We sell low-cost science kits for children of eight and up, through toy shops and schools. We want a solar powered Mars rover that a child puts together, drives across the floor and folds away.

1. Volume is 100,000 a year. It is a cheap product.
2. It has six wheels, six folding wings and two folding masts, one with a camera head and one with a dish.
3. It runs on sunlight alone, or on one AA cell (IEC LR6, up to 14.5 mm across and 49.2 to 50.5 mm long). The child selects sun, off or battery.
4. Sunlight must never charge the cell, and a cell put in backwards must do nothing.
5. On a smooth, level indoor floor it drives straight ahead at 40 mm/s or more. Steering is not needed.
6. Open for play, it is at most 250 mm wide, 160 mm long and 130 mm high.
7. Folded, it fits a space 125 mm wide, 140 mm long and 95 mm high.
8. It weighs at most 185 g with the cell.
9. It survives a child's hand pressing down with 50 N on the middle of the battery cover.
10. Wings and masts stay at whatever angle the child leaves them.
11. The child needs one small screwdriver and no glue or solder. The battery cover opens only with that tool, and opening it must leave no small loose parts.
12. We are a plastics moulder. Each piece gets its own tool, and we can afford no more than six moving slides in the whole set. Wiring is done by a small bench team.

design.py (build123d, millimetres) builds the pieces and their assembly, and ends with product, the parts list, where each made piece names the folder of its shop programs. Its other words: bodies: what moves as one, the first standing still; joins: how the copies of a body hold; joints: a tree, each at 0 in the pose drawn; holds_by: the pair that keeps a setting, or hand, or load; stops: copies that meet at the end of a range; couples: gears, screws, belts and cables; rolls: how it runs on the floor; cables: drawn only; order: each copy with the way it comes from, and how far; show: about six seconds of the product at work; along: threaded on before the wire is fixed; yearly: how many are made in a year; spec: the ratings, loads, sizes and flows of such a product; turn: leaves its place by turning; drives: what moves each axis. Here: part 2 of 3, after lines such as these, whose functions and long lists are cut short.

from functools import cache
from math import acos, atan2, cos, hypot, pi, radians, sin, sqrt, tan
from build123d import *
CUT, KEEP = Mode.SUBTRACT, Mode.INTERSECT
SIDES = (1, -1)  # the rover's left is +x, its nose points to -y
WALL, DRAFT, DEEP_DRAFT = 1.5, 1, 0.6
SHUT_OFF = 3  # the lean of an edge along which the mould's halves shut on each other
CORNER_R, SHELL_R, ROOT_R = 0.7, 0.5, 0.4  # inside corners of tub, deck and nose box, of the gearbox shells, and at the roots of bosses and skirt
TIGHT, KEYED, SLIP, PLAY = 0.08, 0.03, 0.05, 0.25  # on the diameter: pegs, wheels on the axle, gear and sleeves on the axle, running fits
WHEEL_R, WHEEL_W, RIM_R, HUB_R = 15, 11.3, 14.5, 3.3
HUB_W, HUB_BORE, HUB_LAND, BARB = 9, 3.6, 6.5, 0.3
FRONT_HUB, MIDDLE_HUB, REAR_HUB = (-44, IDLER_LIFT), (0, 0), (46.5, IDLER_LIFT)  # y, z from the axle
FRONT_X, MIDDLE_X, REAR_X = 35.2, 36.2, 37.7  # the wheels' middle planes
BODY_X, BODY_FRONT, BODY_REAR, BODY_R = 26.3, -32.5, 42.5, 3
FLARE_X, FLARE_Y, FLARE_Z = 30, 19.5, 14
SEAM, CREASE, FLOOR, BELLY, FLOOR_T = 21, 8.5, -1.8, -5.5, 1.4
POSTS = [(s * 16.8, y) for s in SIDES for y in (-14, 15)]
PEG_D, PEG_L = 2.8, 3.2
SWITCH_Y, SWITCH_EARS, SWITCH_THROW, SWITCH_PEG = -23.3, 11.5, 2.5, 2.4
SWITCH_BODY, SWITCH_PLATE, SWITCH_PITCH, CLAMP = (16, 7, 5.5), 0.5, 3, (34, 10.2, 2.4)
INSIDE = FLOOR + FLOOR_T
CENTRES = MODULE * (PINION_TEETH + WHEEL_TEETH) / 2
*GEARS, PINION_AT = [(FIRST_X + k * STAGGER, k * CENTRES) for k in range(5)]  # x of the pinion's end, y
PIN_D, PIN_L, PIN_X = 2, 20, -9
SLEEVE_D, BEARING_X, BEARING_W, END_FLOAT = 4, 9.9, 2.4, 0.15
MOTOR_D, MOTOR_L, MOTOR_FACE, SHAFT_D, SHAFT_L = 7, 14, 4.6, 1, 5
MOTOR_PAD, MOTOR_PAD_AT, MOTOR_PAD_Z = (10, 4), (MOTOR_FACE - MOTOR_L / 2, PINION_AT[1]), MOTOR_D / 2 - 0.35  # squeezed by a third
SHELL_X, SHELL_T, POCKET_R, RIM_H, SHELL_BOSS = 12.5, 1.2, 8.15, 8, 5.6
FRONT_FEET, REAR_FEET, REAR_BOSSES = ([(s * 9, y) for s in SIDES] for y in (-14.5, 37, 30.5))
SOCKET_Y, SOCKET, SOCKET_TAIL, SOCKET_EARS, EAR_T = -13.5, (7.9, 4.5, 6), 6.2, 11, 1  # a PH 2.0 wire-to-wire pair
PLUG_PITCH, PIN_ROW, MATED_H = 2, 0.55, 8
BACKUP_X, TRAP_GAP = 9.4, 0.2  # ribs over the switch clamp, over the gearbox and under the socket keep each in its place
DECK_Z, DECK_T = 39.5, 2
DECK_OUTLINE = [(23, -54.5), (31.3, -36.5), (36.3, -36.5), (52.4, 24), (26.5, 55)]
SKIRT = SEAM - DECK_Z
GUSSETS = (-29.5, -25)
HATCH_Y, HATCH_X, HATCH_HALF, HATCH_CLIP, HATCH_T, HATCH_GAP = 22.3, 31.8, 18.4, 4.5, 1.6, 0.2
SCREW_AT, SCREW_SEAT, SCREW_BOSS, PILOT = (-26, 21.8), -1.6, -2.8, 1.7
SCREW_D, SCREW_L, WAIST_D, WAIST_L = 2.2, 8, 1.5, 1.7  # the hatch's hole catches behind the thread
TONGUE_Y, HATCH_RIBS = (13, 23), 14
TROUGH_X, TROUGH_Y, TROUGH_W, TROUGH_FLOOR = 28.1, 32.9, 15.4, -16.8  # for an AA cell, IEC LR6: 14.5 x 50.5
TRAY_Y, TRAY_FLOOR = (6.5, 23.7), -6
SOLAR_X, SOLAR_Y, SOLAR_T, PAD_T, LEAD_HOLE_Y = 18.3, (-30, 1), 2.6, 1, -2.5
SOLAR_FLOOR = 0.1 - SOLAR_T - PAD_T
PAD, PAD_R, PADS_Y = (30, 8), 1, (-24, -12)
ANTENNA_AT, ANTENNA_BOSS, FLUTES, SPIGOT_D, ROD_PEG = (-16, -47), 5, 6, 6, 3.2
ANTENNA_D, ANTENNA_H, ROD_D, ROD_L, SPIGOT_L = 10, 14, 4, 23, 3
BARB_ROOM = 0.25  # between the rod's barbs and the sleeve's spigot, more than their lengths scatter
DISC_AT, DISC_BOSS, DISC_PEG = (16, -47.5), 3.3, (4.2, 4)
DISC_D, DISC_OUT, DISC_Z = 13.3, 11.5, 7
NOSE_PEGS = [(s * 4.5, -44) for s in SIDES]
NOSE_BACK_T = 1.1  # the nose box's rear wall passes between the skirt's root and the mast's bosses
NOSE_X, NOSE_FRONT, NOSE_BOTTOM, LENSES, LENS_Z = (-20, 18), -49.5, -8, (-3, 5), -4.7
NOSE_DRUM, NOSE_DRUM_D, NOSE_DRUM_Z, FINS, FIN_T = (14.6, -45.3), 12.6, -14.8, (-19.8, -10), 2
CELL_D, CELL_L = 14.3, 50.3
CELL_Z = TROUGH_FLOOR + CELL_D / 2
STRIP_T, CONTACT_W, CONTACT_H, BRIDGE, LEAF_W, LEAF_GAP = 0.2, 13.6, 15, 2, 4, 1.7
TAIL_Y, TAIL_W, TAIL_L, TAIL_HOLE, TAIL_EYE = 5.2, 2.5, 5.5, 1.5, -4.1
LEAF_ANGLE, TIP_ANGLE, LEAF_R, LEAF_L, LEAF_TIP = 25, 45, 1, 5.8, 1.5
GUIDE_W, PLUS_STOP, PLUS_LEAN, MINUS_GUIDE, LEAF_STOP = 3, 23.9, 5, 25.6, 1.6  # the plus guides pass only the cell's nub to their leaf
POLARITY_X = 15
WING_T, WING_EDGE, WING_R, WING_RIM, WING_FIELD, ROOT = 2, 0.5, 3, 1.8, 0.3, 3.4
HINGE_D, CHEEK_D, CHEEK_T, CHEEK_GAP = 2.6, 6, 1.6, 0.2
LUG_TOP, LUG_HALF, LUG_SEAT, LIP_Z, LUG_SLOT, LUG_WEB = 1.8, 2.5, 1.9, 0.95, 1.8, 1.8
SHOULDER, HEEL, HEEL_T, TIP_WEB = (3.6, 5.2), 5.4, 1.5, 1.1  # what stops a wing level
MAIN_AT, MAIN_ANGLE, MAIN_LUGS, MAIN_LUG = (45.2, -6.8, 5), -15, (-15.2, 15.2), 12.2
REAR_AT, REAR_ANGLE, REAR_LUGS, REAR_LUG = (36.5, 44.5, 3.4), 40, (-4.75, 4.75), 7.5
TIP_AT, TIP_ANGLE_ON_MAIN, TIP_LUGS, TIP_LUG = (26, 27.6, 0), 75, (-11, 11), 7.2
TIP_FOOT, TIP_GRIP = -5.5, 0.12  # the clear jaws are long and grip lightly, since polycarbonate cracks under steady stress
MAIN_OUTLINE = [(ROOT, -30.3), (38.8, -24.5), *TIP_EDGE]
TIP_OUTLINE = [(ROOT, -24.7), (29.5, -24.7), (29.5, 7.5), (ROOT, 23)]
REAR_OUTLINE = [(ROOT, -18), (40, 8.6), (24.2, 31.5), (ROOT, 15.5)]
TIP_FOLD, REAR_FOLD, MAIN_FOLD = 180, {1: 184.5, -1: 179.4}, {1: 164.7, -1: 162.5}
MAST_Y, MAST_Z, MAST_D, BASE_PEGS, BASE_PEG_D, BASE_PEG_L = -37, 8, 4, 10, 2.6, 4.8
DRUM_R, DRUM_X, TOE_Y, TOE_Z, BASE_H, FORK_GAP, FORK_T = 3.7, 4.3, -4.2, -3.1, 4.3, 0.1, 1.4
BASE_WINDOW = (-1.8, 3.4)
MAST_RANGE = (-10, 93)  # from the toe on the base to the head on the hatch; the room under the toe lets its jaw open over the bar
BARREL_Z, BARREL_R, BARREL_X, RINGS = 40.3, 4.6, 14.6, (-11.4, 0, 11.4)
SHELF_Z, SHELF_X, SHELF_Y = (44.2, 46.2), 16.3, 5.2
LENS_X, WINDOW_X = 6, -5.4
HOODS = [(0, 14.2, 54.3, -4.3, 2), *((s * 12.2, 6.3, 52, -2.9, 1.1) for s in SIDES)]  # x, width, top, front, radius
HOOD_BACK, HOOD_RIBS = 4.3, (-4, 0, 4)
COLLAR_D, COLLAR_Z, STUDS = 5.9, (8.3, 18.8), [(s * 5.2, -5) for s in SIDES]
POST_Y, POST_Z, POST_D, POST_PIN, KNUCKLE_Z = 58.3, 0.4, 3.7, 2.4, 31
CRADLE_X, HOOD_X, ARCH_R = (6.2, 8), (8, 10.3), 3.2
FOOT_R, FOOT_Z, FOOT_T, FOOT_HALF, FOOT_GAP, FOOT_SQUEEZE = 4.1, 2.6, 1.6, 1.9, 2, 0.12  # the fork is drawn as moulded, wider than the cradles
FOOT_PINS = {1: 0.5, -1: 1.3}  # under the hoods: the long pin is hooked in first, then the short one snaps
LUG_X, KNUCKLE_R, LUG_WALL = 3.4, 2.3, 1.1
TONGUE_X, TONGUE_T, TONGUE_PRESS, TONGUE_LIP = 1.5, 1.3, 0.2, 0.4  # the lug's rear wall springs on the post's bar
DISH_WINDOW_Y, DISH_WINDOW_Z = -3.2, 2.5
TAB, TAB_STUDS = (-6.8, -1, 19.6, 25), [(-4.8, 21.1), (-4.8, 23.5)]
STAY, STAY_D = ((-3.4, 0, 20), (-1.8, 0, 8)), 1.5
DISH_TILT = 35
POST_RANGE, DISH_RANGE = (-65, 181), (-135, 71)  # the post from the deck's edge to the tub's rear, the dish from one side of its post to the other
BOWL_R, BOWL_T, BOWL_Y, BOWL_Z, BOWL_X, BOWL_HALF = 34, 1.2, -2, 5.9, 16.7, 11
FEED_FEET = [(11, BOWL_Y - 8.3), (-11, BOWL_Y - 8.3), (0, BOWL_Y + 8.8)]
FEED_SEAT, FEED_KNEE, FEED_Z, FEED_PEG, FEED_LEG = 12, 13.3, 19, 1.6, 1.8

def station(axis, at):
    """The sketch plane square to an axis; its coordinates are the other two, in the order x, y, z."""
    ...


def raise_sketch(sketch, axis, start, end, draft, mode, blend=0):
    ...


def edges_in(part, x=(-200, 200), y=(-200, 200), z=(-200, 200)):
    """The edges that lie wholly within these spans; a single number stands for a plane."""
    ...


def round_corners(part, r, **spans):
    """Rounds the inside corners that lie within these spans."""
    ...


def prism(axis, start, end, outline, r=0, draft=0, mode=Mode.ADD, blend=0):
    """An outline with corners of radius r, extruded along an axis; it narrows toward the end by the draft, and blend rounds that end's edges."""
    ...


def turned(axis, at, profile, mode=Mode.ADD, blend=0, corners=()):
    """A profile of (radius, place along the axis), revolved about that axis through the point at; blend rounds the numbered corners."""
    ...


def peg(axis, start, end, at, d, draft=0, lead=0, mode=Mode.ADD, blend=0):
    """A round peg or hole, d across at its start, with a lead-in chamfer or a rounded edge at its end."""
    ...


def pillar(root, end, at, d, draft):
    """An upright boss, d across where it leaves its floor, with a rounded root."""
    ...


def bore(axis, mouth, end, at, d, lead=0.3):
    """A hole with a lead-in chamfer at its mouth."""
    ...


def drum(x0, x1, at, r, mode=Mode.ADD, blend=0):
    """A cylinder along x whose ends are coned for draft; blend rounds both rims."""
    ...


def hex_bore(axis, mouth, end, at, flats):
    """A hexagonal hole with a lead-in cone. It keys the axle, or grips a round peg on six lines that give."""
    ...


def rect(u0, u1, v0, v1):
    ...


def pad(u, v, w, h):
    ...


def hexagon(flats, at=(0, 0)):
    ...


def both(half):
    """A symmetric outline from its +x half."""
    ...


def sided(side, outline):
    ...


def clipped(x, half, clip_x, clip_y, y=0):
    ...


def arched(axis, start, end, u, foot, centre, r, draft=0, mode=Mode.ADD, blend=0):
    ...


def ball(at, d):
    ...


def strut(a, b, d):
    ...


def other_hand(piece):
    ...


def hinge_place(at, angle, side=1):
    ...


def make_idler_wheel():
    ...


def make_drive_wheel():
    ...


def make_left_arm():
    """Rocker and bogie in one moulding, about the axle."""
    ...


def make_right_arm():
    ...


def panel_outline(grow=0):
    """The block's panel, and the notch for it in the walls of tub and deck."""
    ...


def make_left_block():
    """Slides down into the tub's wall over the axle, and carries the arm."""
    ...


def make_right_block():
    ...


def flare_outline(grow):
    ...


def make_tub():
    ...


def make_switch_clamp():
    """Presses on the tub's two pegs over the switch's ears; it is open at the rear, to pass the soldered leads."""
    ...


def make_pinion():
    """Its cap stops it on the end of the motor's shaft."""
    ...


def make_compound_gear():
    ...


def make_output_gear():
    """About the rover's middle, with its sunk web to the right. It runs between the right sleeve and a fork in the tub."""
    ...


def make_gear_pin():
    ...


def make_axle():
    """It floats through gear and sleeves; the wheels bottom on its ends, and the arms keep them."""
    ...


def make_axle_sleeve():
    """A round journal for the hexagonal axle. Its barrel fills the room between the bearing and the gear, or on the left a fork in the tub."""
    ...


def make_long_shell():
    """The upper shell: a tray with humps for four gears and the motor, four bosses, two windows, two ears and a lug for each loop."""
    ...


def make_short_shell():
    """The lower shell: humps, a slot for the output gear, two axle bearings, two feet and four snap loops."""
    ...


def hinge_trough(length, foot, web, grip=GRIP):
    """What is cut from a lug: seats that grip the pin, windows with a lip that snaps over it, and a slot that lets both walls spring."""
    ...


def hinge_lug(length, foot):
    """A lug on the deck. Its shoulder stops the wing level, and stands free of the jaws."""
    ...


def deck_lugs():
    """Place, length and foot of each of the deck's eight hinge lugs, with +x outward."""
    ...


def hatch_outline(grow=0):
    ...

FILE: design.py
def make_deck():
    lean = (-DECK_T - SKIRT) * tan(radians(DEEP_DRAFT))
    trough_front, room_x = TROUGH_Y - TROUGH_W / 2, (WALL - BODY_X, BODY_X - WALL)
    solar_under, ledge_under, tray_under = SOLAR_FLOOR - 1.7, -HATCH_T - WALL, TRAY_FLOOR - FLOOR_T
    with BuildPart() as part:
        prism("z", -DECK_T, 0, both(DECK_OUTLINE), r=1.5)
        chamfer(part.edges().group_by(Axis.Z)[-1], 0.3)

        # Skirt, and the undersides of the recesses
        with BuildSketch(station("z", -DECK_T)) as skirt:
            Polygon(*both([(BODY_X + lean, BODY_FRONT - lean), *flare_outline(lean)]), align=None)
            fillet(skirt.vertices(), BODY_R + lean)
        extrude(skirt.sketch, SKIRT + DECK_T, taper=DEEP_DRAFT)
        round_corners(part, ROOT_R, z=-DECK_T)
        prism("z", SKIRT, -DECK_T, rect(WALL - BODY_X, BODY_X - WALL, BODY_FRONT + WALL, trough_front - 1.3), r=BODY_R - WALL, draft=DEEP_DRAFT, mode=CUT)
        prism("z", -DECK_T, solar_under, rect(-SOLAR_X - 1.7, SOLAR_X + 1.7, SOLAR_Y[0] - 1.7, SOLAR_Y[1] + 1.7), draft=DRAFT)
        round_corners(part, ROOT_R, x=room_x, y=(BODY_FRONT + 1, trough_front), z=(solar_under, -DECK_T))
        prism("z", -DECK_T, ledge_under, hatch_outline(WALL), draft=DRAFT)
        prism("z", -DECK_T, tray_under, rect(-FLARE_X + 0.2, FLARE_X - 0.2, TRAY_Y[0] - WALL, trough_front), r=2, draft=DRAFT)
        round_corners(part, CORNER_R, y=(TRAY_Y[0] - WALL, trough_front), z=tray_under)
        round_corners(part, CORNER_R, x=room_x, y=(TRAY_Y[0] - WALL, TRAY_Y[0]), z=ledge_under)
        for s in SIDES:
            prism("x", s * (BODY_X - WALL - 0.5), s * FLARE_X, [(y, z - DECK_Z) for y, z in panel_outline(0.1)], mode=CUT)
            corner = [(BODY_X - WALL - 2, FLARE_Y - 1.4), (FLARE_X - WALL - 0.2, trough_front - 1.5), (BODY_X - WALL - 2, trough_front - 1.5)]
            prism("z", SKIRT, tray_under, sided(s, corner), r=0.6, draft=DEEP_DRAFT, mode=CUT)  # cores the flare
            for y in GUSSETS:
                prism("z", -DECK_T, -10.3, rect(s * (BODY_X - 0.8), s * 32.4, y - 0.75, y + 0.75), draft=DRAFT)
        for at in POSTS:
            root = solar_under if at[1] < 0 else tray_under
            pillar(root, SKIRT, at, 5.7, DEEP_DRAFT)
            hex_bore("z", SKIRT, SKIRT + PEG_L + 0.1, at, PEG_D - TIGHT)
            peg("z", SKIRT + PEG_L, root - 0.3, at, PEG_D - 0.3, DEEP_DRAFT, mode=CUT)
        for at in FRONT_FEET:
            for size in ((5.4, 1.7), (1.7, 5.4)):
                prism("z", SOLAR_FLOOR - 1.6, CENTRES + RIM_H + TRAP_GAP - DECK_Z, pad(*at, *size), draft=DEEP_DRAFT)
        for at in NOSE_PEGS:
            peg("z", -DECK_T, -DECK_T - PEG_L, at, PEG_D, lead=0.4)

        # Solar cell's recess, with a channel and hole for its leads
        prism("z", 0, SOLAR_FLOOR, rect(-SOLAR_X - 0.3, SOLAR_X + 0.3, SOLAR_Y[0] - 0.3, SOLAR_Y[1] + 0.3), r=CORNER_R + 0.15, draft=DRAFT, mode=CUT, blend=CORNER_R)
        prism("z", 0, SOLAR_FLOOR - 0.5, pad(0, LEAD_HOLE_Y, 2 * SOLAR_X, 6.6), mode=CUT)
        prism("z", SOLAR_FLOOR, SOLAR_FLOOR - 2, pad(0, LEAD_HOLE_Y, 6.4, 6), r=0.5, mode=CUT)

        # Battery bay: hatch ledge, two trays, the cell's trough, contact guides and screw boss
        prism("z", 0, -HATCH_T, hatch_outline(HATCH_GAP), mode=CUT)
        notch = [(0.7 - HATCH_X, HATCH_Y - 5.4), (0.7 - HATCH_X, HATCH_Y + 5.4), (-HATCH_X - 3.5, HATCH_Y + 3), (-HATCH_X - 3.5, HATCH_Y - 3)]
        prism("z", 0, -0.9, notch, draft=30, mode=CUT)  # for a fingernail, open to the hatch's edge
        for s in SIDES:
            prism("z", -HATCH_T, TRAY_FLOOR, rect(s * 1, s * TROUGH_X, *TRAY_Y), r=2.5, draft=DRAFT, mode=CUT, blend=CORNER_R)
        prism("z", -HATCH_T, TROUGH_FLOOR, clipped(TROUGH_X, TROUGH_W / 2, 0.6, 0.6, TROUGH_Y), draft=DEEP_DRAFT, mode=CUT)
        fillet(edges_in(part, z=TROUGH_FLOOR).filter_by(Axis.X), CORNER_R)  # the ends stay square for the contacts' feet
        guide_top = -HATCH_T - 0.6
        ramp = (guide_top - TROUGH_FLOOR) * tan(radians(PLUS_LEAN))  # leads the cell in, and lets it tip out
        for s in SIDES:
            for k in SIDES:
                y = TROUGH_Y + k * TROUGH_W / 2
                with BuildPart(mode=Mode.PRIVATE) as guide:
                    prism("z", TROUGH_FLOOR, guide_top, rect(s * (MINUS_GUIDE if s > 0 else PLUS_STOP - 0.5), s * (TROUGH_X - 1.2), y - k * GUIDE_W, y + k * 0.4), draft=DEEP_DRAFT)
                    prism("y", y - 2 * GUIDE_W, y + 2 * GUIDE_W, sided(s, [(PLUS_STOP, TROUGH_FLOOR), (PLUS_STOP + ramp, guide_top), (TROUGH_X, guide_top), (TROUGH_X, TROUGH_FLOOR)]), mode=KEEP)
                add(guide.part)
                prism("z", TROUGH_FLOOR, SKIRT, pad(s * (CONTACT_X - 0.5), TROUGH_Y + k * (TAIL_Y - BARB / 2), 1, TAIL_W + BARB + 0.06), mode=CUT)
            prism("z", TROUGH_FLOOR, CELL_Z - 1, rect(s * (CONTACT_X - LEAF_STOP), s * (TROUGH_X + 0.2), TROUGH_Y - 1, TROUGH_Y + 1), draft=DEEP_DRAFT)  # stops the leaf short of a set
        for s, size in ((1, (5, 1.2)), (-1, (5, 1.2)), (-1, (1.2, 5))):  # minus and plus
            prism("z", TROUGH_FLOOR, TROUGH_FLOOR - 0.3, pad(s * POLARITY_X, TROUGH_Y, *size), mode=CUT)
        peg("z", TRAY_FLOOR - 0.5, SCREW_BOSS, SCREW_AT, 5.6, DRAFT)
        peg("z", TRAY_FLOOR - 0.5, SCREW_SEAT - SCREW_L - 2.1, SCREW_AT, 5, DRAFT)
        peg("z", -HATCH_T, SCREW_BOSS, SCREW_AT, 7, mode=CUT)
        prism("z", -HATCH_T, SCREW_BOSS, pad(SCREW_AT[0], trough_front, 4, 1.4), mode=CUT)  # the seat of the hatch's boss opens into the trough
        bore("z", SCREW_BOSS, SCREW_SEAT - SCREW_L - 0.7, SCREW_AT, PILOT)
        prism("y", TONGUE_Y[0] - 0.3, TONGUE_Y[1] + 0.3, [(TROUGH_X - 2, -HATCH_T), (HATCH_X + HATCH_GAP, -HATCH_T), (HATCH_X + HATCH_GAP, -DECK_T), (HATCH_X + 3, -DECK_T), (HATCH_X + 3, -4.5), (TROUGH_X - 2, -4.5)], mode=CUT)

        # Nose sockets: a round one for the antenna, an oblong one for the disc, two holes for the mast's base
        turned("z", ANTENNA_AT, [(0, -1), (7.3, -1), (7.3, 0.7), (6.6, 0.7), (5.6, ANTENNA_BOSS), (0, ANTENNA_BOSS)])
        with BuildPart(mode=Mode.PRIVATE) as flute:
            prism("y", -1.3, 1.3, [(5.75, 0.7), (7, 0.7), (7, ANTENNA_BOSS - 0.8), (5.6, ANTENNA_BOSS - 0.8)])
        with Locations(ANTENNA_AT), PolarLocations(0, FLUTES):
            add(flute.part, mode=CUT)
        peg("z", -DECK_T, ANTENNA_BOSS - 2.6, ANTENNA_AT, 9, DRAFT, mode=CUT, blend=CORNER_R)
        bore("z", ANTENNA_BOSS, 0, ANTENNA_AT, SPIGOT_D - TIGHT)
        turned("z", DISC_AT, [(0, -1), (6.7, -1), (6.7, 0.7), (6.3, 1.8), (5, DISC_BOSS), (0, DISC_BOSS)])
        peg("z", -DECK_T, DISC_BOSS - 2.6, DISC_AT, 9, DRAFT, mode=CUT, blend=CORNER_R)
        prism("z", DISC_BOSS, 0, pad(*DISC_AT, DISC_PEG[0] - TIGHT, DISC_PEG[1] - TIGHT), mode=CUT)
        for s in SIDES:
            peg("z", -DECK_T, -BASE_PEG_L, (s * BASE_PEGS, MAST_Y), 5.2, DRAFT)
            hex_bore("z", 0, -BASE_PEG_L, (s * BASE_PEGS, MAST_Y), BASE_PEG_D - TIGHT)

        # Hinge lugs of the wings
        for place, length, foot in deck_lugs():
            with Locations(place):
                add(hinge_lug(length, foot))
                add(hinge_trough(length, foot, LUG_WEB), mode=CUT)

        # Tail: each pin of the dish post lies in a cradle, with its tip under a hood
        for s in SIDES:
            r = POST_PIN / 2 + 0.06
            prism("z", -DECK_T, POST_Z + 1.2, rect(s * CRADLE_X[0], s * (CRADLE_X[1] + 0.3), POST_Y - ARCH_R - 0.6, POST_Y + ARCH_R - 0.2), draft=DRAFT)
            prism("z", -DECK_T, -0.3, rect(s * CRADLE_X[1], s * HOOD_X[1], POST_Y - ARCH_R - 0.6, POST_Y - r))
            arched("x", s * HOOD_X[0], s * HOOD_X[1], POST_Y, -DECK_T, POST_Z, ARCH_R)
            arched("x", s * (CRADLE_X[0] - 0.1), s * CRADLE_X[1], POST_Y, POST_Z + 2, POST_Z, r, mode=CUT)
            arched("x", s * HOOD_X[0], s * HOOD_X[1], POST_Y, -DECK_T, POST_Z, r, mode=CUT)
        lead_in = [(HOOD_X[0], POST_Z + 1.6), (HOOD_X[0] + FOOT_PINS[1] + 0.25, POST_Z + ARCH_R), (HOOD_X[0], POST_Z + ARCH_R)]
        prism("y", POST_Y - POST_PIN / 2 - 0.1, POST_Y + POST_PIN / 2 + 0.1, lead_in, mode=CUT)  # for the short pin
    return part.part


def make_hatch():
    with BuildPart() as part:
        prism("z", -HATCH_T, 0, hatch_outline(), r=0.5)
        quarter = [(29, 7.3), (23, 14.3), (6.8, 14.3), (3.9, 8.8)]
        prism("z", 0, 0.4, [(u, HATCH_Y + v) for u, v in both([*((u, -v) for u, v in quarter[::-1]), *quarter])], draft=20)
        for k in SIDES:
            prism("z", 0, 0.4, both([(2.8, HATCH_Y + k * 10.6), (4.6, HATCH_Y + k * 14.3)]), draft=20)
        peg("z", -HATCH_T, SCREW_BOSS, SCREW_AT, 6.6)
        peg("z", 0.4, SCREW_SEAT, SCREW_AT, 4.6, mode=CUT)
        bore("z", SCREW_SEAT, SCREW_BOSS, SCREW_AT, WAIST_D + 0.25)  # the screw stays in it, and lifts the hatch as it is undone
        under = -DECK_T - 0.05
        prism("y", *TONGUE_Y, [(HATCH_X - WALL, -HATCH_T), (HATCH_X, -HATCH_T), (HATCH_X, under), (HATCH_X + 1.3, under), (HATCH_X + 1.7, under - 0.4), (HATCH_X + 1.7, under - 1.1), (HATCH_X - WALL, under - 1.1)])
        for s in SIDES:  # ribs that keep the cell down
            prism("z", -HATCH_T, CELL_Z + CELL_D / 2 + 0.3, pad(s * HATCH_RIBS, TROUGH_Y, 1, 10))
    return part.part


def make_nose_box():
    """Mock instruments under the nose: a drum, two lenses and a finned box."""
    (right, left), back, bottom, wall = NOSE_X, BODY_FRONT - ROOT_R - 0.2, NOSE_BOTTOM, 1.3
    with BuildPart() as part:
        prism("z", -DECK_T, bottom, rect(right, left, NOSE_FRONT, back), r=0.8, draft=DRAFT)
        peg("z", -DECK_T, NOSE_DRUM_Z, NOSE_DRUM, NOSE_DRUM_D, DRAFT, lead=0.6)
        prism("z", -DECK_T, NOSE_DRUM_Z + 0.6, pad(NOSE_DRUM[0], NOSE_DRUM[1] - 5, 6.6, 3.2), r=0.4, draft=DRAFT)
        arched("y", NOSE_DRUM[1] - 6, NOSE_DRUM[1] - 7.2, NOSE_DRUM[0], -DECK_T, -9.5, 1.8)
        for x in FINS:
            prism("x", x, x + FIN_T, [(NOSE_FRONT + 1, -DECK_T), (NOSE_FRONT - 2.2, -DECK_T), (NOSE_FRONT - 0.5, bottom + 0.2), (NOSE_FRONT + 1, bottom + 0.2)])
        prism("x", FINS[0] + FIN_T, FINS[1], [(NOSE_FRONT + 1, -DECK_T), (NOSE_FRONT - 2.2, -DECK_T), (NOSE_FRONT - 1.9, -3.1), (NOSE_FRONT + 1, -3.1)])
        for x in LENSES:
            turned("y", (x, LENS_Z), [(0, NOSE_FRONT + 0.5), (2.2, NOSE_FRONT + 0.5), (2.1, NOSE_FRONT - 0.6), (1.35, NOSE_FRONT - 0.6), (1.3, NOSE_FRONT - 1.4), (1, NOSE_FRONT - 1.7), (0, NOSE_FRONT - 1.7)])
        prism("z", -DECK_T, bottom + wall, rect(right + wall, left - wall, NOSE_FRONT + wall, back - NOSE_BACK_T), r=CORNER_R + 0.2, draft=DRAFT, mode=CUT, blend=CORNER_R)
        peg("z", -DECK_T, NOSE_DRUM_Z + wall, NOSE_DRUM, NOSE_DRUM_D - 2 * wall, DRAFT, mode=CUT, blend=CORNER_R)
        for at in NOSE_PEGS:
            pillar(bottom + wall, -DECK_T, at, 5.6, DRAFT)
            hex_bore("z", -DECK_T, -DECK_T - PEG_L - 0.1, at, PEG_D - TIGHT)
    return part.part


# Wings

def cheek_places(lugs, length):
    return sorted({round(y + k * (length / 2 + CHEEK_GAP + CHEEK_T / 2), 2) for y in lugs for k in SIDES})


def wing(outline, lugs, length):
    """A plate with a raised rim, and hinge pins between round cheeks."""
    with BuildPart() as part:
        with BuildSketch() as plate:
            Polygon(*outline, align=None)
            fillet(plate.vertices(), WING_R)
        extrude(amount=-WING_T)
        fillet(part.edges().filter_by(Axis.Z, reverse=True), WING_EDGE)
        with BuildSketch():
            offset(plate.sketch, -WING_RIM)
        extrude(amount=-WING_FIELD, mode=CUT)
        for y in cheek_places(lugs, length):
            peg("y", y - CHEEK_T / 2, y + CHEEK_T / 2, (0, 0), CHEEK_D)
            prism("y", y - CHEEK_T / 2, y + CHEEK_T / 2, rect(0, ROOT + 1, -WING_T, 0))
        for y in lugs:
            for k in SIDES:
                peg("y", y, y + k * (length / 2 + CHEEK_GAP + CHEEK_T + 0.7), (0, 0), HINGE_D, lead=0.4)
    return part.part


def tip_lugs():
    return [hinge_place(TIP_AT, TIP_ANGLE_ON_MAIN) * Pos(0, y, 0) for y in TIP_LUGS]


def tip_lug_outline(foot):
    """A tip wing's lug from the side, (y, z): its ends lean under the plate, since the mould shuts there."""
    half, middle = TIP_LUG / 2, -WING_T / 2
    return both([(half - (middle - foot) * tan(radians(SHUT_OFF)), foot), (half, middle), (half, LUG_TOP)])


@cache
def make_left_main_wing():
    with BuildPart() as lug:
        for end, draft in ((LUG_TOP, 0), (TIP_FOOT, DEEP_DRAFT)):
            prism("z", -WING_T / 2, end, pad(0, 0, 2 * LUG_HALF - 0.2, TIP_LUG), draft=draft)
        prism("x", -LUG_HALF, LUG_HALF, tip_lug_outline(TIP_FOOT), mode=KEEP)
        prism("y", -TIP_LUG, TIP_LUG, [(LUG_HALF - 0.6, LUG_TOP), (LUG_HALF, LUG_TOP - 0.7), (LUG_HALF, LUG_TOP)], mode=CUT)
        prism("z", -WING_T, 0, rect(-ROOT - 1, -2, -TIP_LUG / 2, TIP_LUG / 2))
        add(hinge_trough(TIP_LUG, TIP_FOOT, TIP_WEB, TIP_GRIP), mode=CUT)
    with BuildPart() as part:
        add(wing(MAIN_OUTLINE, MAIN_LUGS, MAIN_LUG))
        with Locations(*tip_lugs()):
            add(lug.part)
    return part.part


@cache
def make_left_tip_wing():
    """A heel on each cheek bears under the main wing, so that a load on the tip presses the pins into their seats."""
    r, under = CHEEK_D / 2, -WING_T - HEEL_T
    heel = [(0, 0), (-r, 0), (-r, -WING_T), (-HEEL, -WING_T), (-HEEL, under + 0.5), (-r, under), (0, under), (r - 0.8, -WING_T)]
    with BuildPart() as part:
        add(wing(TIP_OUTLINE, TIP_LUGS, TIP_LUG))
        for y in cheek_places(TIP_LUGS, TIP_LUG):
            prism("y", y - CHEEK_T / 2, y + CHEEK_T / 2, heel)
    return part.part


@cache
def make_left_rear_wing():
    return wing(REAR_OUTLINE, REAR_LUGS, REAR_LUG)


def make_right_main_wing():
    return other_hand(make_left_main_wing())


def make_right_tip_wing():
    return other_hand(make_left_tip_wing())


def make_right_rear_wing():
    return other_hand(make_left_rear_wing())


# Masts and ornaments

def slab(outline, front, back, r=0):
    """An outline in x and z, drafted both ways from the parting at y = 0."""
    for end in (front, back):
        prism("y", 0, end, outline, r, DRAFT)


MAST_JAWS = Plane((0, 0, 0), (0, 0, 1), (0, -1, 0)).location  # a trough like the wings', open to the front


def make_camera_mast():
    """Foot, mast and camera head in one moulding, cored from front and back. The foot's jaws snap over the base's bar."""
    shelf_bottom, shelf_top = SHELF_Z
    barrel, r, (low, high) = (0, BARREL_Z), MAST_D / 2, COLLAR_Z
    with BuildPart() as part:
        drum(-DRUM_X, DRUM_X, (0, 0), DRUM_R)
        prism("x", -DRUM_X, DRUM_X, [(0, TOE_Z), (DRUM_R, TOE_Z + 0.06), (DRUM_R, -DRUM_R), (-DRUM_R, -DRUM_R), (-DRUM_R, TOE_Z + 0.06)], mode=CUT)
        prism("y", 0, TOE_Y, rect(-DRUM_X + 0.2, DRUM_X - 0.2, TOE_Z, -1), draft=DRAFT)  # the toe stops the mast just past upright
        turned("z", (0, 0), [(0, 2), (r, 2), (r, low), (COLLAR_D / 2, low + 0.4), (COLLAR_D / 2, high - 0.4), (r, high), (r, BARREL_Z - 3), (0, BARREL_Z - 3)])
        prism("z", 32, BARREL_Z - 3.2, both([(1.7, -2.2), (3.4, 0), (1.7, 2.2)]))
        with Locations(MAST_JAWS):
            add(hinge_trough(2 * DRUM_X, -DRUM_R, TIP_WEB), mode=CUT)
        prism("x", -DRUM_X, DRUM_X, [(y, z) for z, y in both([(HINGE_D / 2 + 0.07, -LUG_TOP), (HINGE_D / 2 + 0.35, TOE_Y)])], mode=CUT)
        prism("y", 3, -0.8, rect(-1.1, 1.1, low + WALL, high - WALL), r=0.8, draft=DRAFT, mode=CUT)

        drum(-BARREL_X, BARREL_X, barrel, BARREL_R)
        for x in RINGS:
            turned("x", barrel, [(4, x - 0.8), (BARREL_R + 0.55, x - 0.6), (BARREL_R + 0.55, x + 0.6), (4, x + 0.8)])
        peg("x", BARREL_X - 1, BARREL_X + 1.5, barrel, 4.4, lead=0.3)
        peg("y", 0, -5.6, (LENS_X, BARREL_Z), 7, DRAFT, lead=0.2)
        turned("y", (LENS_X, BARREL_Z), [(0, -5.7), (2.5, -5.7), (2.4, -4.4), (1.6, -4.9), (0, -5.1)], CUT)
        prism("y", -5, -3.5, pad(WINDOW_X, BARREL_Z, 4.4, 4.2), draft=DRAFT, mode=CUT)
        with BuildLine(Plane.XZ) as conduit:
            FilletPolyline((-BARREL_X - 0.1, BARREL_Z), (-BARREL_X - 0.1, BARREL_Z - BARREL_R - 0.35), (-2, BARREL_Z - BARREL_R - 0.35), radius=1.2)
        with BuildSketch(Plane(conduit.line @ 0, z_dir=conduit.line % 0)):
            Circle(0.7)
        sweep()

        slab(rect(-SHELF_X, SHELF_X, shelf_bottom, shelf_top), -SHELF_Y, SHELF_Y, 0.3)
        for x, width, top, front, corner in HOODS:
            with BuildSketch(Plane.XZ) as hood:
                Polygon(*rect(x - width / 2, x + width / 2, shelf_top - 1, top), align=None)
                fillet(hood.vertices().group_by(Axis.Y)[-1], corner)
            for end in (front, HOOD_BACK):
                raise_sketch(hood.sketch, "y", 0, end, DRAFT, Mode.ADD)
            with BuildSketch(station("y", front)) as window:
                Polygon(*rect(x - width / 2 + 1, x + width / 2 - 1, shelf_top + 0.05, top - 1), align=None)
                fillet(window.vertices().group_by(Axis.Y)[-1], corner - 0.7)
            raise_sketch(window.sketch, "y", front, 3, DRAFT, CUT)
        peg("y", 3, 2.2, (0, 50), 3, lead=0.3)
        for x in HOOD_RIBS:  # on the back of the middle hood
            prism("y", HOOD_BACK, HOOD_BACK + 0.6, rect(x - 0.6, x + 0.6, shelf_top - 0.5, 52.5))
        for x0, x1 in ((-12.6, -0.6), (0.6, 12.6)):
            prism("y", SHELF_Y + 0.1, -2, rect(x0, x1, BARREL_Z - 2.7, BARREL_Z + 2.9), r=0.6, draft=DRAFT, mode=CUT)  # cores the barrel
    return part.part


def make_mast_base():
    """A frame with two cheeks and a bar between them; its front wall stops the mast's toe."""
    inner = DRUM_X + FORK_GAP
    outer = inner + FORK_T + 0.1
    with BuildPart() as part:
        prism("z", 0, BASE_H, both([(2, -4.9), (3.4, -3.9), (7.6, -3.9), (7.6, 4.6), (3.4, 4.6), (2, 5.4)]), r=0.4, draft=DRAFT)
        prism("z", 0, BASE_H, rect(-inner - 0.05, inner + 0.05, *BASE_WINDOW), draft=DEEP_DRAFT, mode=CUT)
        for s in SIDES:
            prism("z", 0, 3, rect(s * 7, s * 12.3, -2, 2), r=0.6)
            with BuildPart(mode=Mode.PRIVATE) as cheek:
                arched("x", s * inner, s * outer, 0, BASE_H, MAST_Z, DRUM_R + 0.1)
                prism("z", BASE_H, 2 * MAST_Z, rect(s * (inner + 0.05), s * outer, -MAST_Z, MAST_Z), draft=DEEP_DRAFT, mode=KEEP)
                arched("x", s * (inner + 0.01), s * (inner + 0.5), 0, BASE_H, MAST_Z, HINGE_D / 2 + 0.4)  # the foot runs on this pad
            add(cheek.part)
            peg("z", 0, -BASE_PEG_L, (s * BASE_PEGS, 0), BASE_PEG_D, lead=0.4)
        peg("x", -inner - 0.5, inner + 0.5, (0, MAST_Z), HINGE_D)
        for at in STUDS:
            turned("z", at, [(0, 0), (2, 0), (1.95, 2), (1.25, 2), (1.2, 3.7), (0.7, 4.3), (0, 4.3)])
    return part.part


def make_dish_post():
    """A sprung fork below, whose bosses press on the deck's cradles and give the friction; a fork with a bar for the dish above."""
    inner, crotch = LUG_X + FORK_GAP, KNUCKLE_Z - 4.6
    with BuildPart() as part:
        for end in (-FOOT_HALF, FOOT_HALF):
            arched("y", 0, end, 0, 0, FOOT_Z, FOOT_R, DRAFT)
        turned("z", (0, 0), [(0, 4.6), (POST_D / 2, 4.6), (POST_D / 2, 20), (2.2, 20.2), (2.2, 23.5), (POST_D / 2, 23.7), (POST_D / 2, crotch - 0.5), (0, crotch - 0.5)])
        arched("y", -3, 3, 0, -1, FOOT_Z, FOOT_R - FOOT_T, mode=CUT)  # the slit opens into a round, so that the whole arch springs
        for s in SIDES:
            peg("x", s * FOOT_GAP / 2, s * (CRADLE_X[0] + FOOT_SQUEEZE), (0, 0), 4, lead=0.2)
            peg("x", s * CRADLE_X[0], s * (HOOD_X[0] + FOOT_SQUEEZE + FOOT_PINS[s]), (0, 0), POST_PIN, lead=0.1)
        slab(rect(*TAB), -1.3, 1.3, 1.1)
        for at in TAB_STUDS:
            peg("y", -1.2, -1.9, at, 1.4, lead=0.2)
        strut(*STAY, STAY_D)
        ball(STAY[1], STAY_D + 0.1)
        prism("y", -2.2, 2.2, both([(inner - 0.4, crotch - 1.6), (inner + FORK_T, crotch + 0.2), (inner + FORK_T, crotch + 0.8), (inner, crotch + 0.8), (inner - 0.8, crotch)]))
        for s in SIDES:
            arched("x", s * inner, s * (inner + FORK_T), 0, crotch + 0.8, KNUCKLE_Z, 2.2)
        peg("x", -inner, inner, (0, KNUCKLE_Z), POST_PIN)
    return part.part


def bowl_ball(grow):
    with BuildPart() as part:
        with Locations((0, BOWL_Y, BOWL_Z + BOWL_T + BOWL_R)):
            Sphere(BOWL_R + grow, rotation=(90, 0, 0))
    return part.part

def tongue_outline(low, high):
    """The dish's tongue from behind, (x, z). It narrows from its root at the bowl, since the mould shuts along its flanks."""
    return both([(TONGUE_X + (z - BOWL_Z) * tan(radians(SHUT_OFF)), z) for z in (low, high)])


def make_dish():
    """A shallow bowl with clipped corners on a hollow lug, about its knuckle. The lug sits on the post's bar, and its tongue snaps under it."""
    r, room = POST_PIN / 2, LUG_X - LUG_WALL
    face = r - TONGUE_PRESS
    tongue = [(face, BOWL_Z + 1), (face, -0.95), (face - TONGUE_LIP, -0.95), (face - TONGUE_LIP, -1.2), (face + 0.25, -2.4), (face + TONGUE_T - 0.15, -2.4), (face + TONGUE_T, BOWL_Z + 1)]
    with BuildPart() as part:
        add(bowl_ball(BOWL_T))
        prism("z", 0, FEED_Z, clipped(BOWL_X, BOWL_HALF, 4, 3.5, BOWL_Y), r=0.8, mode=KEEP)
        with BuildPart(mode=Mode.PRIVATE) as lug:
            prism("x", -LUG_X - 1, LUG_X + 1, [(KNUCKLE_R, -1.9), (KNUCKLE_R + 0.1, -0.3), (4.6, BOWL_Z + 1.5), (-6.2, BOWL_Z + 1.5), (-KNUCKLE_R - 0.2, -0.3), (-KNUCKLE_R, -1.9)])
            prism("z", BOWL_Z + 2, -3, pad(0, 0, 2 * LUG_X + 0.16, 20), draft=DEEP_DRAFT, mode=KEEP)
            fillet(lug.faces().sort_by(Axis.Y)[0].edges().sort_by(SortBy.LENGTH)[-2:], 0.7)
            prism("z", -2, BOWL_Z + 2, rect(-room - 0.05, room + 0.05, -r + 0.06, 6), draft=DEEP_DRAFT, mode=CUT)
            arched("x", -LUG_X - 1, LUG_X + 1, 0, -2, 0, r + 0.02, mode=CUT)
            prism("x", -LUG_X - 1, LUG_X + 1, both([(r + 0.3, -1.9), (r, -1.3)]), mode=CUT)
            with BuildPart(mode=Mode.PRIVATE) as spring:
                prism("x", -room, room, tongue)
                prism("y", -LUG_X, LUG_X, tongue_outline(-3, BOWL_Z + 2), mode=KEEP)
            add(spring.part)
        add(lug.part)
        prism("x", -0.7, 0.7, [(-4, BOWL_Z - 1.6), (-11, BOWL_Z + 0.4), (-11.6, BOWL_Z + 2), (-4, BOWL_Z + 1)])
        add(bowl_ball(0), mode=CUT)
        prism("z", BOWL_Z + 2, DISH_WINDOW_Z, rect(-room - 0.15, room + 0.15, DISH_WINDOW_Y, face + 0.12), draft=DRAFT, mode=CUT)  # a window over the tongue's lip
        with BuildPart(mode=Mode.PRIVATE) as bosses:
            for at in FEED_FEET:
                peg("z", BOWL_Z, FEED_SEAT, at, 4, DRAFT)
            add(bowl_ball(BOWL_T / 2), mode=KEEP)
        add(bosses.part)
        for at in FEED_FEET:
            hex_bore("z", FEED_SEAT, FEED_SEAT - 1.8, at, FEED_PEG - TIGHT)
    return part.part


def make_feed_frame():
    """Three legs and a horn, in the dish's coordinates."""
    with BuildPart() as part:
        turned("z", (0, BOWL_Y), [(0, FEED_Z - 4), (0.8, FEED_Z - 4), (0.85, FEED_Z - 2.2), (1.7, FEED_Z - 1.8), (1.7, FEED_Z + 1), (1.1, FEED_Z + 1.2), (1.05, FEED_Z + 2), (0.6, FEED_Z + 2.5), (0, FEED_Z + 2.5)])
        for x, y in FEED_FEET:
            strut((0, BOWL_Y, FEED_Z), (x, y, FEED_KNEE), FEED_LEG)
            peg("z", FEED_SEAT, FEED_KNEE + 1.5, (x, y), 2.8, lead=0.5)
            peg("z", FEED_SEAT, FEED_SEAT - 1.6, (x, y), FEED_PEG, lead=0.2)
    return part.part


def make_antenna_sleeve():
    with BuildPart() as part:
        peg("z", 0, -SPIGOT_L, (0, 0), SPIGOT_D, lead=0.4)
        prism("z", 0, -SPIGOT_L, hexagon(SPIGOT_D - 0.25), mode=KEEP)  # the spigot grips on six lands
        peg("z", 0, ANTENNA_H, (0, 0), ANTENNA_D, 1.5)
        peg("z", ANTENNA_H, WALL, (0, 0), ANTENNA_D - 2.8, DEEP_DRAFT, mode=CUT)
        bore("z", WALL, -SPIGOT_L, (0, 0), ROD_PEG, 0.2)
    return part.part


def make_antenna_rod():
    """Stands on the sleeve's floor; the barbs of its split peg catch under the spigot."""
    r, catch = ROD_PEG / 2, -WALL - SPIGOT_L - BARB_ROOM
    with BuildPart() as part:
        turned("z", (0, 0), [(0, catch - 1.6), (r - 0.2, catch - 1.6), (r + BARB, catch - 0.3), (r + BARB, catch), (0, catch)])
        prism("z", catch, catch - 2, pad(0, 0, 2 * ROD_D, 2), mode=KEEP)  # so that the closed barbs pass the bore
        turned("z", (0, 0), [(0, catch), (r, catch), (r, 0), (ROD_D / 2, 0), (ROD_D / 2, 11), (0.95, ROD_L), (0, ROD_L)])
        ball((0, 0, ROD_L + 0.4), 3)
        arched("y", -3, 3, 0, catch - 2, 5, 0.5, mode=CUT)
    return part.part


def make_disc_instrument():
    """A disc on a square stand with a split peg."""
    with BuildPart() as part:
        slab(rect(-2.8, 2.8, 0, 7), -3.2, 3.2, 0.3)
        slab(rect(-2.9, 2.9, 5.6, 11.3), -4.4, 3.3, 0.4)
        peg("x", 0, -5.2, (0, DISC_Z), 3.4, lead=0.5)
        peg("x", 0, DISC_OUT, (0, DISC_Z), 3.4, lead=0.5)
        peg("y", 0, -2.2, (DISC_OUT, DISC_Z), DISC_D, DRAFT, lead=0.3)
        prism("y", -DISC_PEG[1] / 2, DISC_PEG[1] / 2, both([(DISC_PEG[0] / 2 - 0.4, -4.6), (DISC_PEG[0] / 2, -4), (DISC_PEG[0] / 2, 0.2)]))
        arched("y", -3, 3, 0, -5, -0.7, 0.6, mode=CUT)
        prism("y", 3.4, -1.8, rect(-1.5, 1.5, 1.3, 10), r=0.5, draft=DRAFT, mode=CUT)
    return part.part


# Electrical pieces

def leaf_path():
    """The contact leaf's two bends: each one's centre."""
    a, r = radians(LEAF_ANGLE), LEAF_R + STRIP_T / 2
    first = Vector(STRIP_T / 2 + r, CONTACT_H - BRIDGE - 0.5)
    second = first + Vector(-cos(a), -sin(a)) * 2 * r + Vector(sin(a), -cos(a)) * LEAF_L
    return first, second


# The plates' feet, with the leaves on the cell; the plates lean back on the trough's drafted ends.
CONTACT_X = CELL_L / 2 + leaf_path()[1].X + LEAF_R + STRIP_T - CELL_D / 2 * tan(radians(DEEP_DRAFT))


def contact_half():
    """One side of the contact's frame, from the root of the leaf's slit round the tail to the top: (y, z)."""
    slit = LEAF_W / 2 + LEAF_GAP
    inner, outer, under = TAIL_Y - TAIL_W / 2, TAIL_Y + TAIL_W / 2, SKIRT - TROUGH_FLOOR - 0.1
    return [(LEAF_W / 2, CONTACT_H - BRIDGE), (slit, CONTACT_H - BRIDGE), (slit, 0), (inner, 0), (inner, -TAIL_L), (outer, -TAIL_L), (outer, under - 1.5),
            (outer + BARB, under), (outer, under), (outer, 0), (CONTACT_W / 2, 0), (CONTACT_W / 2, CONTACT_H)]


def make_battery_contact():
    """A frame with two solder tails, and a leaf that presses on the cell's end."""
    first, second = leaf_path()
    a, b = radians(LEAF_ANGLE), radians(LEAF_ANGLE - TIP_ANGLE)
    with BuildPart() as part:
        prism("x", 0, STRIP_T, both(contact_half()))
        with BuildSketch(station("y", LEAF_W / 2)):
            with BuildLine():
                ends = []
                for near, far in ((LEAF_R, LEAF_R + STRIP_T), (LEAF_R + STRIP_T, LEAF_R)):
                    bend = [first - Vector(cos(t), sin(t)) * near for t in (0, a / 2, a)]
                    crest = [second + Vector(cos(t), sin(t)) * far for t in (a, (a + b) / 2, b)]
                    ends.append((Vector(bend[0].X, CONTACT_H - BRIDGE), crest[2] + Vector(sin(b), -cos(b)) * LEAF_TIP))
                    Line(ends[-1][0], bend[0])
                    ThreePointArc(*bend)
                    Line(bend[2], crest[0])
                    ThreePointArc(*crest)
                    Line(crest[2], ends[-1][1])
                for pair in zip(*ends):
                    Line(*pair)
            make_face()
        extrude(amount=LEAF_W, dir=(0, -1, 0))
        for k in SIDES:
            peg("x", 0, STRIP_T, (k * TAIL_Y, TAIL_EYE), TAIL_HOLE, mode=CUT)
    return part.part


def make_cell_pad():
    with BuildPart() as part:
        prism("z", 0, PAD_T, pad(0, 0, *PAD), r=PAD_R)
    return part.part


def make_motor_pad():
    """Presses the motor into its cradle, so that the can doesn't turn."""
    with BuildPart() as part:
        prism("z", 0, PAD_T, pad(0, 0, *MOTOR_PAD), r=PAD_R)
    return part.part


def make_solar_cell():
    """Four silicon strips in series, potted on a board."""
    with BuildPart() as part:
        prism("z", 0, SOLAR_T, rect(-SOLAR_X, SOLAR_X, *SOLAR_Y), r=0.4)
        for k in range(4):
            depth = (SOLAR_Y[1] - SOLAR_Y[0] - 1.6) / 4
            prism("z", SOLAR_T, SOLAR_T - 0.1, pad(0, SOLAR_Y[0] + 0.8 + (k + 0.5) * depth, 2 * SOLAR_X - 2, depth - 0.5), mode=CUT)
    return part.part


def make_aa_cell():
    """IEC LR6."""
    r = CELL_D / 2
    with BuildPart() as part:
        turned("z", (0, 0), [(0, 0), (r - 0.4, 0), (r, 0.5), (r, 48.6), (r - 0.4, 49.1), (2.55, 49.1), (2.55, CELL_L), (0, CELL_L)])
    return part.part


def make_motor():
    with BuildPart() as part:
        peg("z", 0, -MOTOR_L, (0, 0), MOTOR_D, lead=0.3)
        peg("z", 0, -MOTOR_L + 2, (0, 0), SHAFT_D + 0.06, mode=CUT)
    return part.part


def make_motor_shaft():
    with BuildPart() as part:
        peg("z", -MOTOR_L + 2.1, SHAFT_L, (0, 0), SHAFT_D, lead=0.1)
    return part.part


def make_switch():
    length, width, height = SWITCH_BODY
    with BuildPart() as part:
        prism("z", 0, SWITCH_PLATE, pad(0, 0, 2 * SWITCH_EARS + 4.5, 8), r=1)
        prism("z", SWITCH_PLATE, SWITCH_PLATE + height, pad(0, 0, length, width))
        prism("z", 0, 3, pad(0, 0, 3.5 + 2 * SWITCH_THROW, 3.6), mode=CUT)
        prism("z", 1, 3, pad(0, 0, 14, 5.1), mode=CUT)
        for s in SIDES:
            peg("z", 0, SWITCH_PLATE, (s * SWITCH_EARS, 0), SWITCH_PEG + 0.15, mode=CUT)
        for k in (-1, 0, 1):
            prism("z", SWITCH_PLATE + height, SWITCH_PLATE + height + 2.6, pad(k * SWITCH_PITCH, 0, 1.4, 0.4))
    return part.part


def make_switch_slider():
    with BuildPart() as part:
        prism("z", -4, 1.05, pad(0, 0, 3.5, 3.5))
        prism("z", 1.05, 2.95, pad(0, 0, 8, 5))
    return part.part


def make_socket():
    """A crimped housing for three leads, with two ears."""
    length, width, height = SOCKET
    with BuildPart() as part:
        prism("z", -SOCKET_TAIL, height, pad(0, 0, length, width))
        prism("z", -SHELL_T, -SHELL_T - EAR_T, pad(0, 0, SOCKET_EARS, width))
        prism("z", 1.5, height, pad(0, 0, length - 1.1, width - 1.1), mode=CUT)
        prism("z", 1.5, height, pad(0, -width / 2, 2, 1.2), mode=CUT)  # keyway
    return part.part


def make_plug():
    length, width, height = SOCKET
    with BuildPart() as part:
        prism("z", 1.5, height, pad(0, 0, length - 1.06, width - 1.06))
        prism("z", 2, height, pad(0, -width / 2 + 0.35, 1.8, 0.7))  # key
        prism("z", height, MATED_H, pad(0, 0, length - 0.1, width))
    return part.part


def make_hatch_screw():
    with BuildPart() as part:
        turned("z", (0, 0), [(0, -SCREW_L), (0.5, -SCREW_L), (SCREW_D / 2, 0.9 - SCREW_L), (SCREW_D / 2, -WAIST_L), (WAIST_D / 2, -WAIST_L), (WAIST_D / 2, 0),
                             (2.1, 0), (2.1, 1.06), (1.4, 1.83), (0, 1.83)])
        for size in ((2.2, 0.5), (0.5, 2.2)):
            prism("z", 1.83, 0.8, pad(0, 0, *size), mode=CUT)
    return part.part


# Places

CHASSIS = Pos(0, 0, WHEEL_R)
GEARBOX = CHASSIS * Pos(0, 0, CENTRES)
DECK = CHASSIS * Pos(0, 0, DECK_Z)
SWITCH = CHASSIS * Pos(0, SWITCH_Y, INSIDE)
MAST = DECK * Pos(0, MAST_Y, MAST_Z)
POST = DECK * Pos(0, POST_Y, POST_Z)
DISH = POST * Pos(0, 0, KNUCKLE_Z) * Rot(-DISH_TILT, 0, 0)
ANTENNA = DECK * Pos(*ANTENNA_AT, ANTENNA_BOSS)
MAIN = {s: DECK * hinge_place(MAIN_AT, MAIN_ANGLE, s) for s in SIDES}
TIP = {s: MAIN[s] * hinge_place(TIP_AT, TIP_ANGLE_ON_MAIN, s) for s in SIDES}
REAR = {s: DECK * hinge_place(REAR_AT, REAR_ANGLE, s) for s in SIDES}
ACROSS = {s: Rot(0, 90 * s, 0) for s in SIDES}  # turns a piece's z to the left or to the right
IDLERS = {f"{hand} {end} wheel": CHASSIS * Pos(s * x, *hub) * ACROSS[s]
          for hand, s in (("left", 1), ("right", -1)) for end, x, hub in (("front", FRONT_X, FRONT_HUB), ("rear", REAR_X, REAR_HUB))}

if __name__ == "__main__":
    idler, drive_wheel, gear, sleeve = make_idler_wheel(), make_drive_wheel(), make_compound_gear(), make_axle_sleeve()
    contact, cell_pad, gear_pin = make_battery_contact(), make_cell_pad(), make_gear_pin()
    assembly = Compound(children=[
        CHASSIS * make_tub(),  # Tub-1
        DECK * make_deck(),  # Deck-1
        DECK * make_hatch(),  # Hatch-1
        DECK * Pos(*SCREW_AT, SCREW_SEAT) * make_hatch_screw(),  # Hatch screw-1
        DECK * make_nose_box(),  # Nose box-1
        CHASSIS * make_left_block(),  # Left block-1
        CHASSIS * make_right_block(),  # Right block-1
        CHASSIS * make_left_arm(),  # Left arm-1
        CHASSIS * make_right_arm(),  # Right arm-1
        *[place * idler for place in IDLERS.values()],  # Idler wheel
        *[CHASSIS * Pos(s * MIDDLE_X, 0, 0) * ACROSS[s] * drive_wheel for s in SIDES],  # Drive wheel
        CHASSIS * ACROSS[1] * make_axle(),  # Axle-1
        *[CHASSIS * Pos(s * (BEARING_X - END_FLOAT), 0, 0) * ACROSS[s] * sleeve for s in SIDES],  # Axle sleeve
        CHASSIS * ACROSS[-1] * Rot(0, 0, 180) * make_output_gear(),  # Output gear-1
        GEARBOX * make_long_shell(),  # Long shell-1
        GEARBOX * make_short_shell(),  # Short shell-1
        *[GEARBOX * Pos(PIN_X, y, 0) * ACROSS[1] * gear_pin for _, y in GEARS],  # Gear pin
        *[GEARBOX * Pos(x, y, 0) * ACROSS[1] * gear for x, y in GEARS],  # Compound gear
        GEARBOX * Pos(*PINION_AT, 0) * ACROSS[1] * make_pinion(),  # Pinion-1
        GEARBOX * Pos(MOTOR_FACE, PINION_AT[1], 0) * ACROSS[1] * make_motor(),  # Motor-1
        GEARBOX * Pos(MOTOR_FACE, PINION_AT[1], 0) * ACROSS[1] * make_motor_shaft(),  # Motor shaft-1
        GEARBOX * Pos(*MOTOR_PAD_AT, MOTOR_PAD_Z) * make_motor_pad(),  # Motor pad-1
        SWITCH * make_switch(),  # Switch-1
        SWITCH * make_switch_slider(),  # Switch slider-1
        SWITCH * Pos(0, 0, SWITCH_PLATE) * make_switch_clamp(),  # Switch clamp-1
        GEARBOX * Pos(0, SOCKET_Y, SHELL_T) * make_socket(),  # Socket-1
        GEARBOX * Pos(0, SOCKET_Y, SHELL_T) * make_plug(),  # Plug-1
        *[DECK * Pos(0, y, SOLAR_FLOOR) * cell_pad for y in PADS_Y],  # Cell pad
        DECK * Pos(0, 0, SOLAR_FLOOR + PAD_T) * make_solar_cell(),  # Solar cell-1
        *[DECK * Pos(s * CONTACT_X, TROUGH_Y, TROUGH_FLOOR) * Rot(0, s * DEEP_DRAFT, 90 + 90 * s) * contact for s in SIDES],  # Battery contact
        DECK * Pos(CELL_L / 2, TROUGH_Y, CELL_Z) * ACROSS[-1] * make_aa_cell(),  # AA cell-1
        MAIN[1] * make_left_main_wing(),  # Left main wing-1
        MAIN[-1] * make_right_main_wing(),  # Right main wing-1
        TIP[1] * make_left_tip_wing(),  # Left tip wing-1
        TIP[-1] * make_right_tip_wing(),  # Right tip wing-1
        REAR[1] * make_left_rear_wing(),  # Left rear wing-1
        REAR[-1] * make_right_rear_wing(),  # Right rear wing-1
        DECK * Pos(0, MAST_Y, 0) * make_mast_base(),  # Mast base-1
        MAST * make_camera_mast(),  # Camera mast-1
        POST * make_dish_post(),  # Dish post-1
        DISH * make_dish(),  # Dish-1
        DISH * make_feed_frame(),  # Feed frame-1
        ANTENNA * make_antenna_sleeve(),  # Antenna sleeve-1
        ANTENNA * Pos(0, 0, WALL) * make_antenna_rod(),  # Antenna rod-1
        DECK * Pos(*DISC_AT, DISC_BOSS) * make_disc_instrument(),  # Disc instrument-1
    ])


def made(material, finish, *names):
    return {name: {"folder": name.lower().replace(" ", "_"), "material": material, "finish": finish} for name in names}


MOTOR = "coreless DC motor 0714, 1.5 V 30 mA, 7500 rpm"
SLIDE_SWITCH = "slide switch SPDT on-off-on, 0.3 A 30 V"  # a panel type with two ears, sized to the tub's window and not to one catalogue part
PIECES = {
    **made("ABS", "#f7b510 plastic", "Deck", "Idler wheel", "Drive wheel"),
    **made("ABS", "#262626 plastic", "Tub", "Hatch", "Nose box", "Mast base", "Camera mast", "Dish post", "Dish", "Feed frame", "Antenna sleeve", "Disc instrument"),
    **made("ABS", "#66686b plastic", "Left arm", "Right arm", "Left block", "Right block", "Antenna rod", "Switch clamp", "Long shell", "Short shell"),
    **made("PC", "clear", *(f"{hand} {kind} wing" for hand in ("Left", "Right") for kind in ("main", "tip", "rear"))),
    **made("acetal (POM)", "white plastic", "Pinion", "Compound gear", "Output gear", "Axle sleeve"),
    **made("steel C45", "nickel", "Axle"),
    **made("foam", "white foam", "Cell pad", "Motor pad"),  # adhesive foam tape
    "Battery contact": {"folder": "battery_contact", "material": "spring steel", "finish": "nickel", "flexible": True},
    "Gear pin": {"bought": f"ISO2338 {PIN_D}x{PIN_L}"},
    "Hatch screw": {"bought": f"captive pan-head tapping screw {SCREW_D} x {SCREW_L}, waisted under the head", "material": "steel", "finish": "zinc steel", "grams": 0.3,
                    "threads": [{"male": True, "d": SCREW_D, "pitch": -0.8, "from": [0, 0, -WAIST_L], "to": [0, 0, -SCREW_L]}]},
    "AA cell": {"bought": "CELL AA", "grams": 23},
    "Motor": {"bought": MOTOR, "material": "steel", "finish": "nickel", "grams": 2.5},
    "Motor shaft": {"bought": MOTOR, "material": "steel", "finish": "steel", "grams": 0.1},
    "Switch": {"bought": SLIDE_SWITCH, "material": "steel", "finish": "nickel", "grams": 1.3},
    "Switch slider": {"bought": SLIDE_SWITCH, "material": "PA6", "finish": "black plastic", "grams": 0.2},
    "Socket": {"bought": "PH 2.0 wire-to-wire 3-way socket with panel ears, crimped, 2 A", "material": "PA6", "finish": "white plastic", "grams": 0.4},
    "Plug": {"bought": "PH 2.0 3-way plug, crimped, 2 A", "material": "PA6", "finish": "white plastic", "grams": 0.2},
    "Solar cell": {"bought": "epoxy solar cell 36.6 x 31, 2 V 35 mA", "material": "FR4", "finish": "#3b4060 plastic", "grams": 4},
}


def point(place, x=0, y=0, z=0):
    return [round(v, 3) for v in (place * Pos(x, y, z)).position]


def way(place, x, y, z):
    return [round(v, 5) for v in (place * Pos(x, y, z)).position - place.position]


def hinge(name, on, place, axis=(1, 0, 0), **more):
    return {"name": name, "type": "hinge", "on": on, "moves": name, "at": point(place), "axis": way(place, *axis), **more}


def lead(colour, *stations):
    """A 30 AWG lead through (x, y, z from the axle, direction)."""
    return {"d": 0.7, "finish": f"{colour} plastic", "through": [["frame", point(CHASSIS, *at), list(heading)] for *at, heading in stations]}


def put(copy, side=(0, 0, 1), travel=30, **more):
    return {"put": copy if isinstance(copy, list) else [copy], "from": list(side), "travel": travel, **more}


def start(*copies):
    return {"put": list(copies)}


HANDS = {1: "Left", -1: "Right"}
UP, DOWN, LEFT, RIGHT, AHEAD, ASTERN = (0, 0, 1), (0, 0, -1), (1, 0, 0), (-1, 0, 0), (0, -1, 0), (0, 1, 0)
TERMINAL_Z = INSIDE + SWITCH_PLATE + SWITCH_BODY[2] + 1.6
PIN_Y, PLUG_Z, TAIL_Z = SOCKET_Y + PIN_ROW, CENTRES + SHELL_T + MATED_H, DECK_Z + TROUGH_FLOOR + TAIL_EYE
SOCKET_Z = CENTRES + SHELL_T - SOCKET_TAIL
TAIL_X, MOTOR_BACK, SOLAR_Z = CONTACT_X - STRIP_T, MOTOR_FACE - MOTOR_L, DECK_Z + SOLAR_FLOOR + PAD_T
# The order of stowing, with each joint's stowed angle.
STOWING = [
    {"left tip wing": TIP_FOLD, "right tip wing": TIP_FOLD, "dish post": POST_RANGE[1], "camera mast": MAST_RANGE[1]},
    {"left rear wing": REAR_FOLD[1]},
    {"right rear wing": REAR_FOLD[-1]},
    {"left main wing": MAIN_FOLD[1], "right main wing": MAIN_FOLD[-1]},
]


def stowed_before(joint):
    turn = next(k for k, step in enumerate(STOWING) if joint in step)
    return {name: angle for step in STOWING[:turn] for name, angle in step.items()}


WING_JOINTS = []
for s, hand in HANDS.items():
    main, tip, rear = (f"{hand.lower()} {kind} wing" for kind in ("main", "tip", "rear"))
    WING_JOINTS += [
        hinge(main, "frame", MAIN[s], (0, -s, 0), range=[0, MAIN_FOLD[s]], after=stowed_before(main), holds_by=[f"{hand} main wing-1", "Deck-1"]),
        hinge(tip, main, TIP[s], (0, -s, 0), range=[0, TIP_FOLD], holds_by=[f"{hand} tip wing-1", f"{hand} main wing-1"]),
        hinge(rear, "frame", REAR[s], (0, -s, 0), range=[0, REAR_FOLD[s]], after=stowed_before(rear), holds_by=[f"{hand} rear wing-1", "Deck-1"]),
    ]
GEAR_NUMBERS = range(1, len(GEARS) + 1)
STALL = 0.013  # N m at the axle
BACKWARD = (-1, 0, 0)  # the axis about which a mast folds toward the tail

product = {
    "name": "Solar Mars rover kit",
    "yearly": 100000,
    "pieces": PIECES,
    "bodies": {
        "frame": ["Tub-1"],
        "axle": ["Axle-1", "Output gear-1", "Axle sleeve-1", "Axle sleeve-2", "Drive wheel-1", "Drive wheel-2"],
        **{f"gear {k}": [f"Compound gear-{k}"] for k in GEAR_NUMBERS},
        "rotor": ["Motor shaft-1", "Pinion-1"],
        **{name: [f"Idler wheel-{k}"] for k, name in enumerate(IDLERS, 1)},
        **{joint["name"]: [joint["holds_by"][0]] for joint in WING_JOINTS},
        "camera mast": ["Camera mast-1"],
        "dish post": ["Dish post-1"],
        "dish": ["Dish-1", "Feed frame-1"],
        "switch": ["Switch slider-1"],
    },
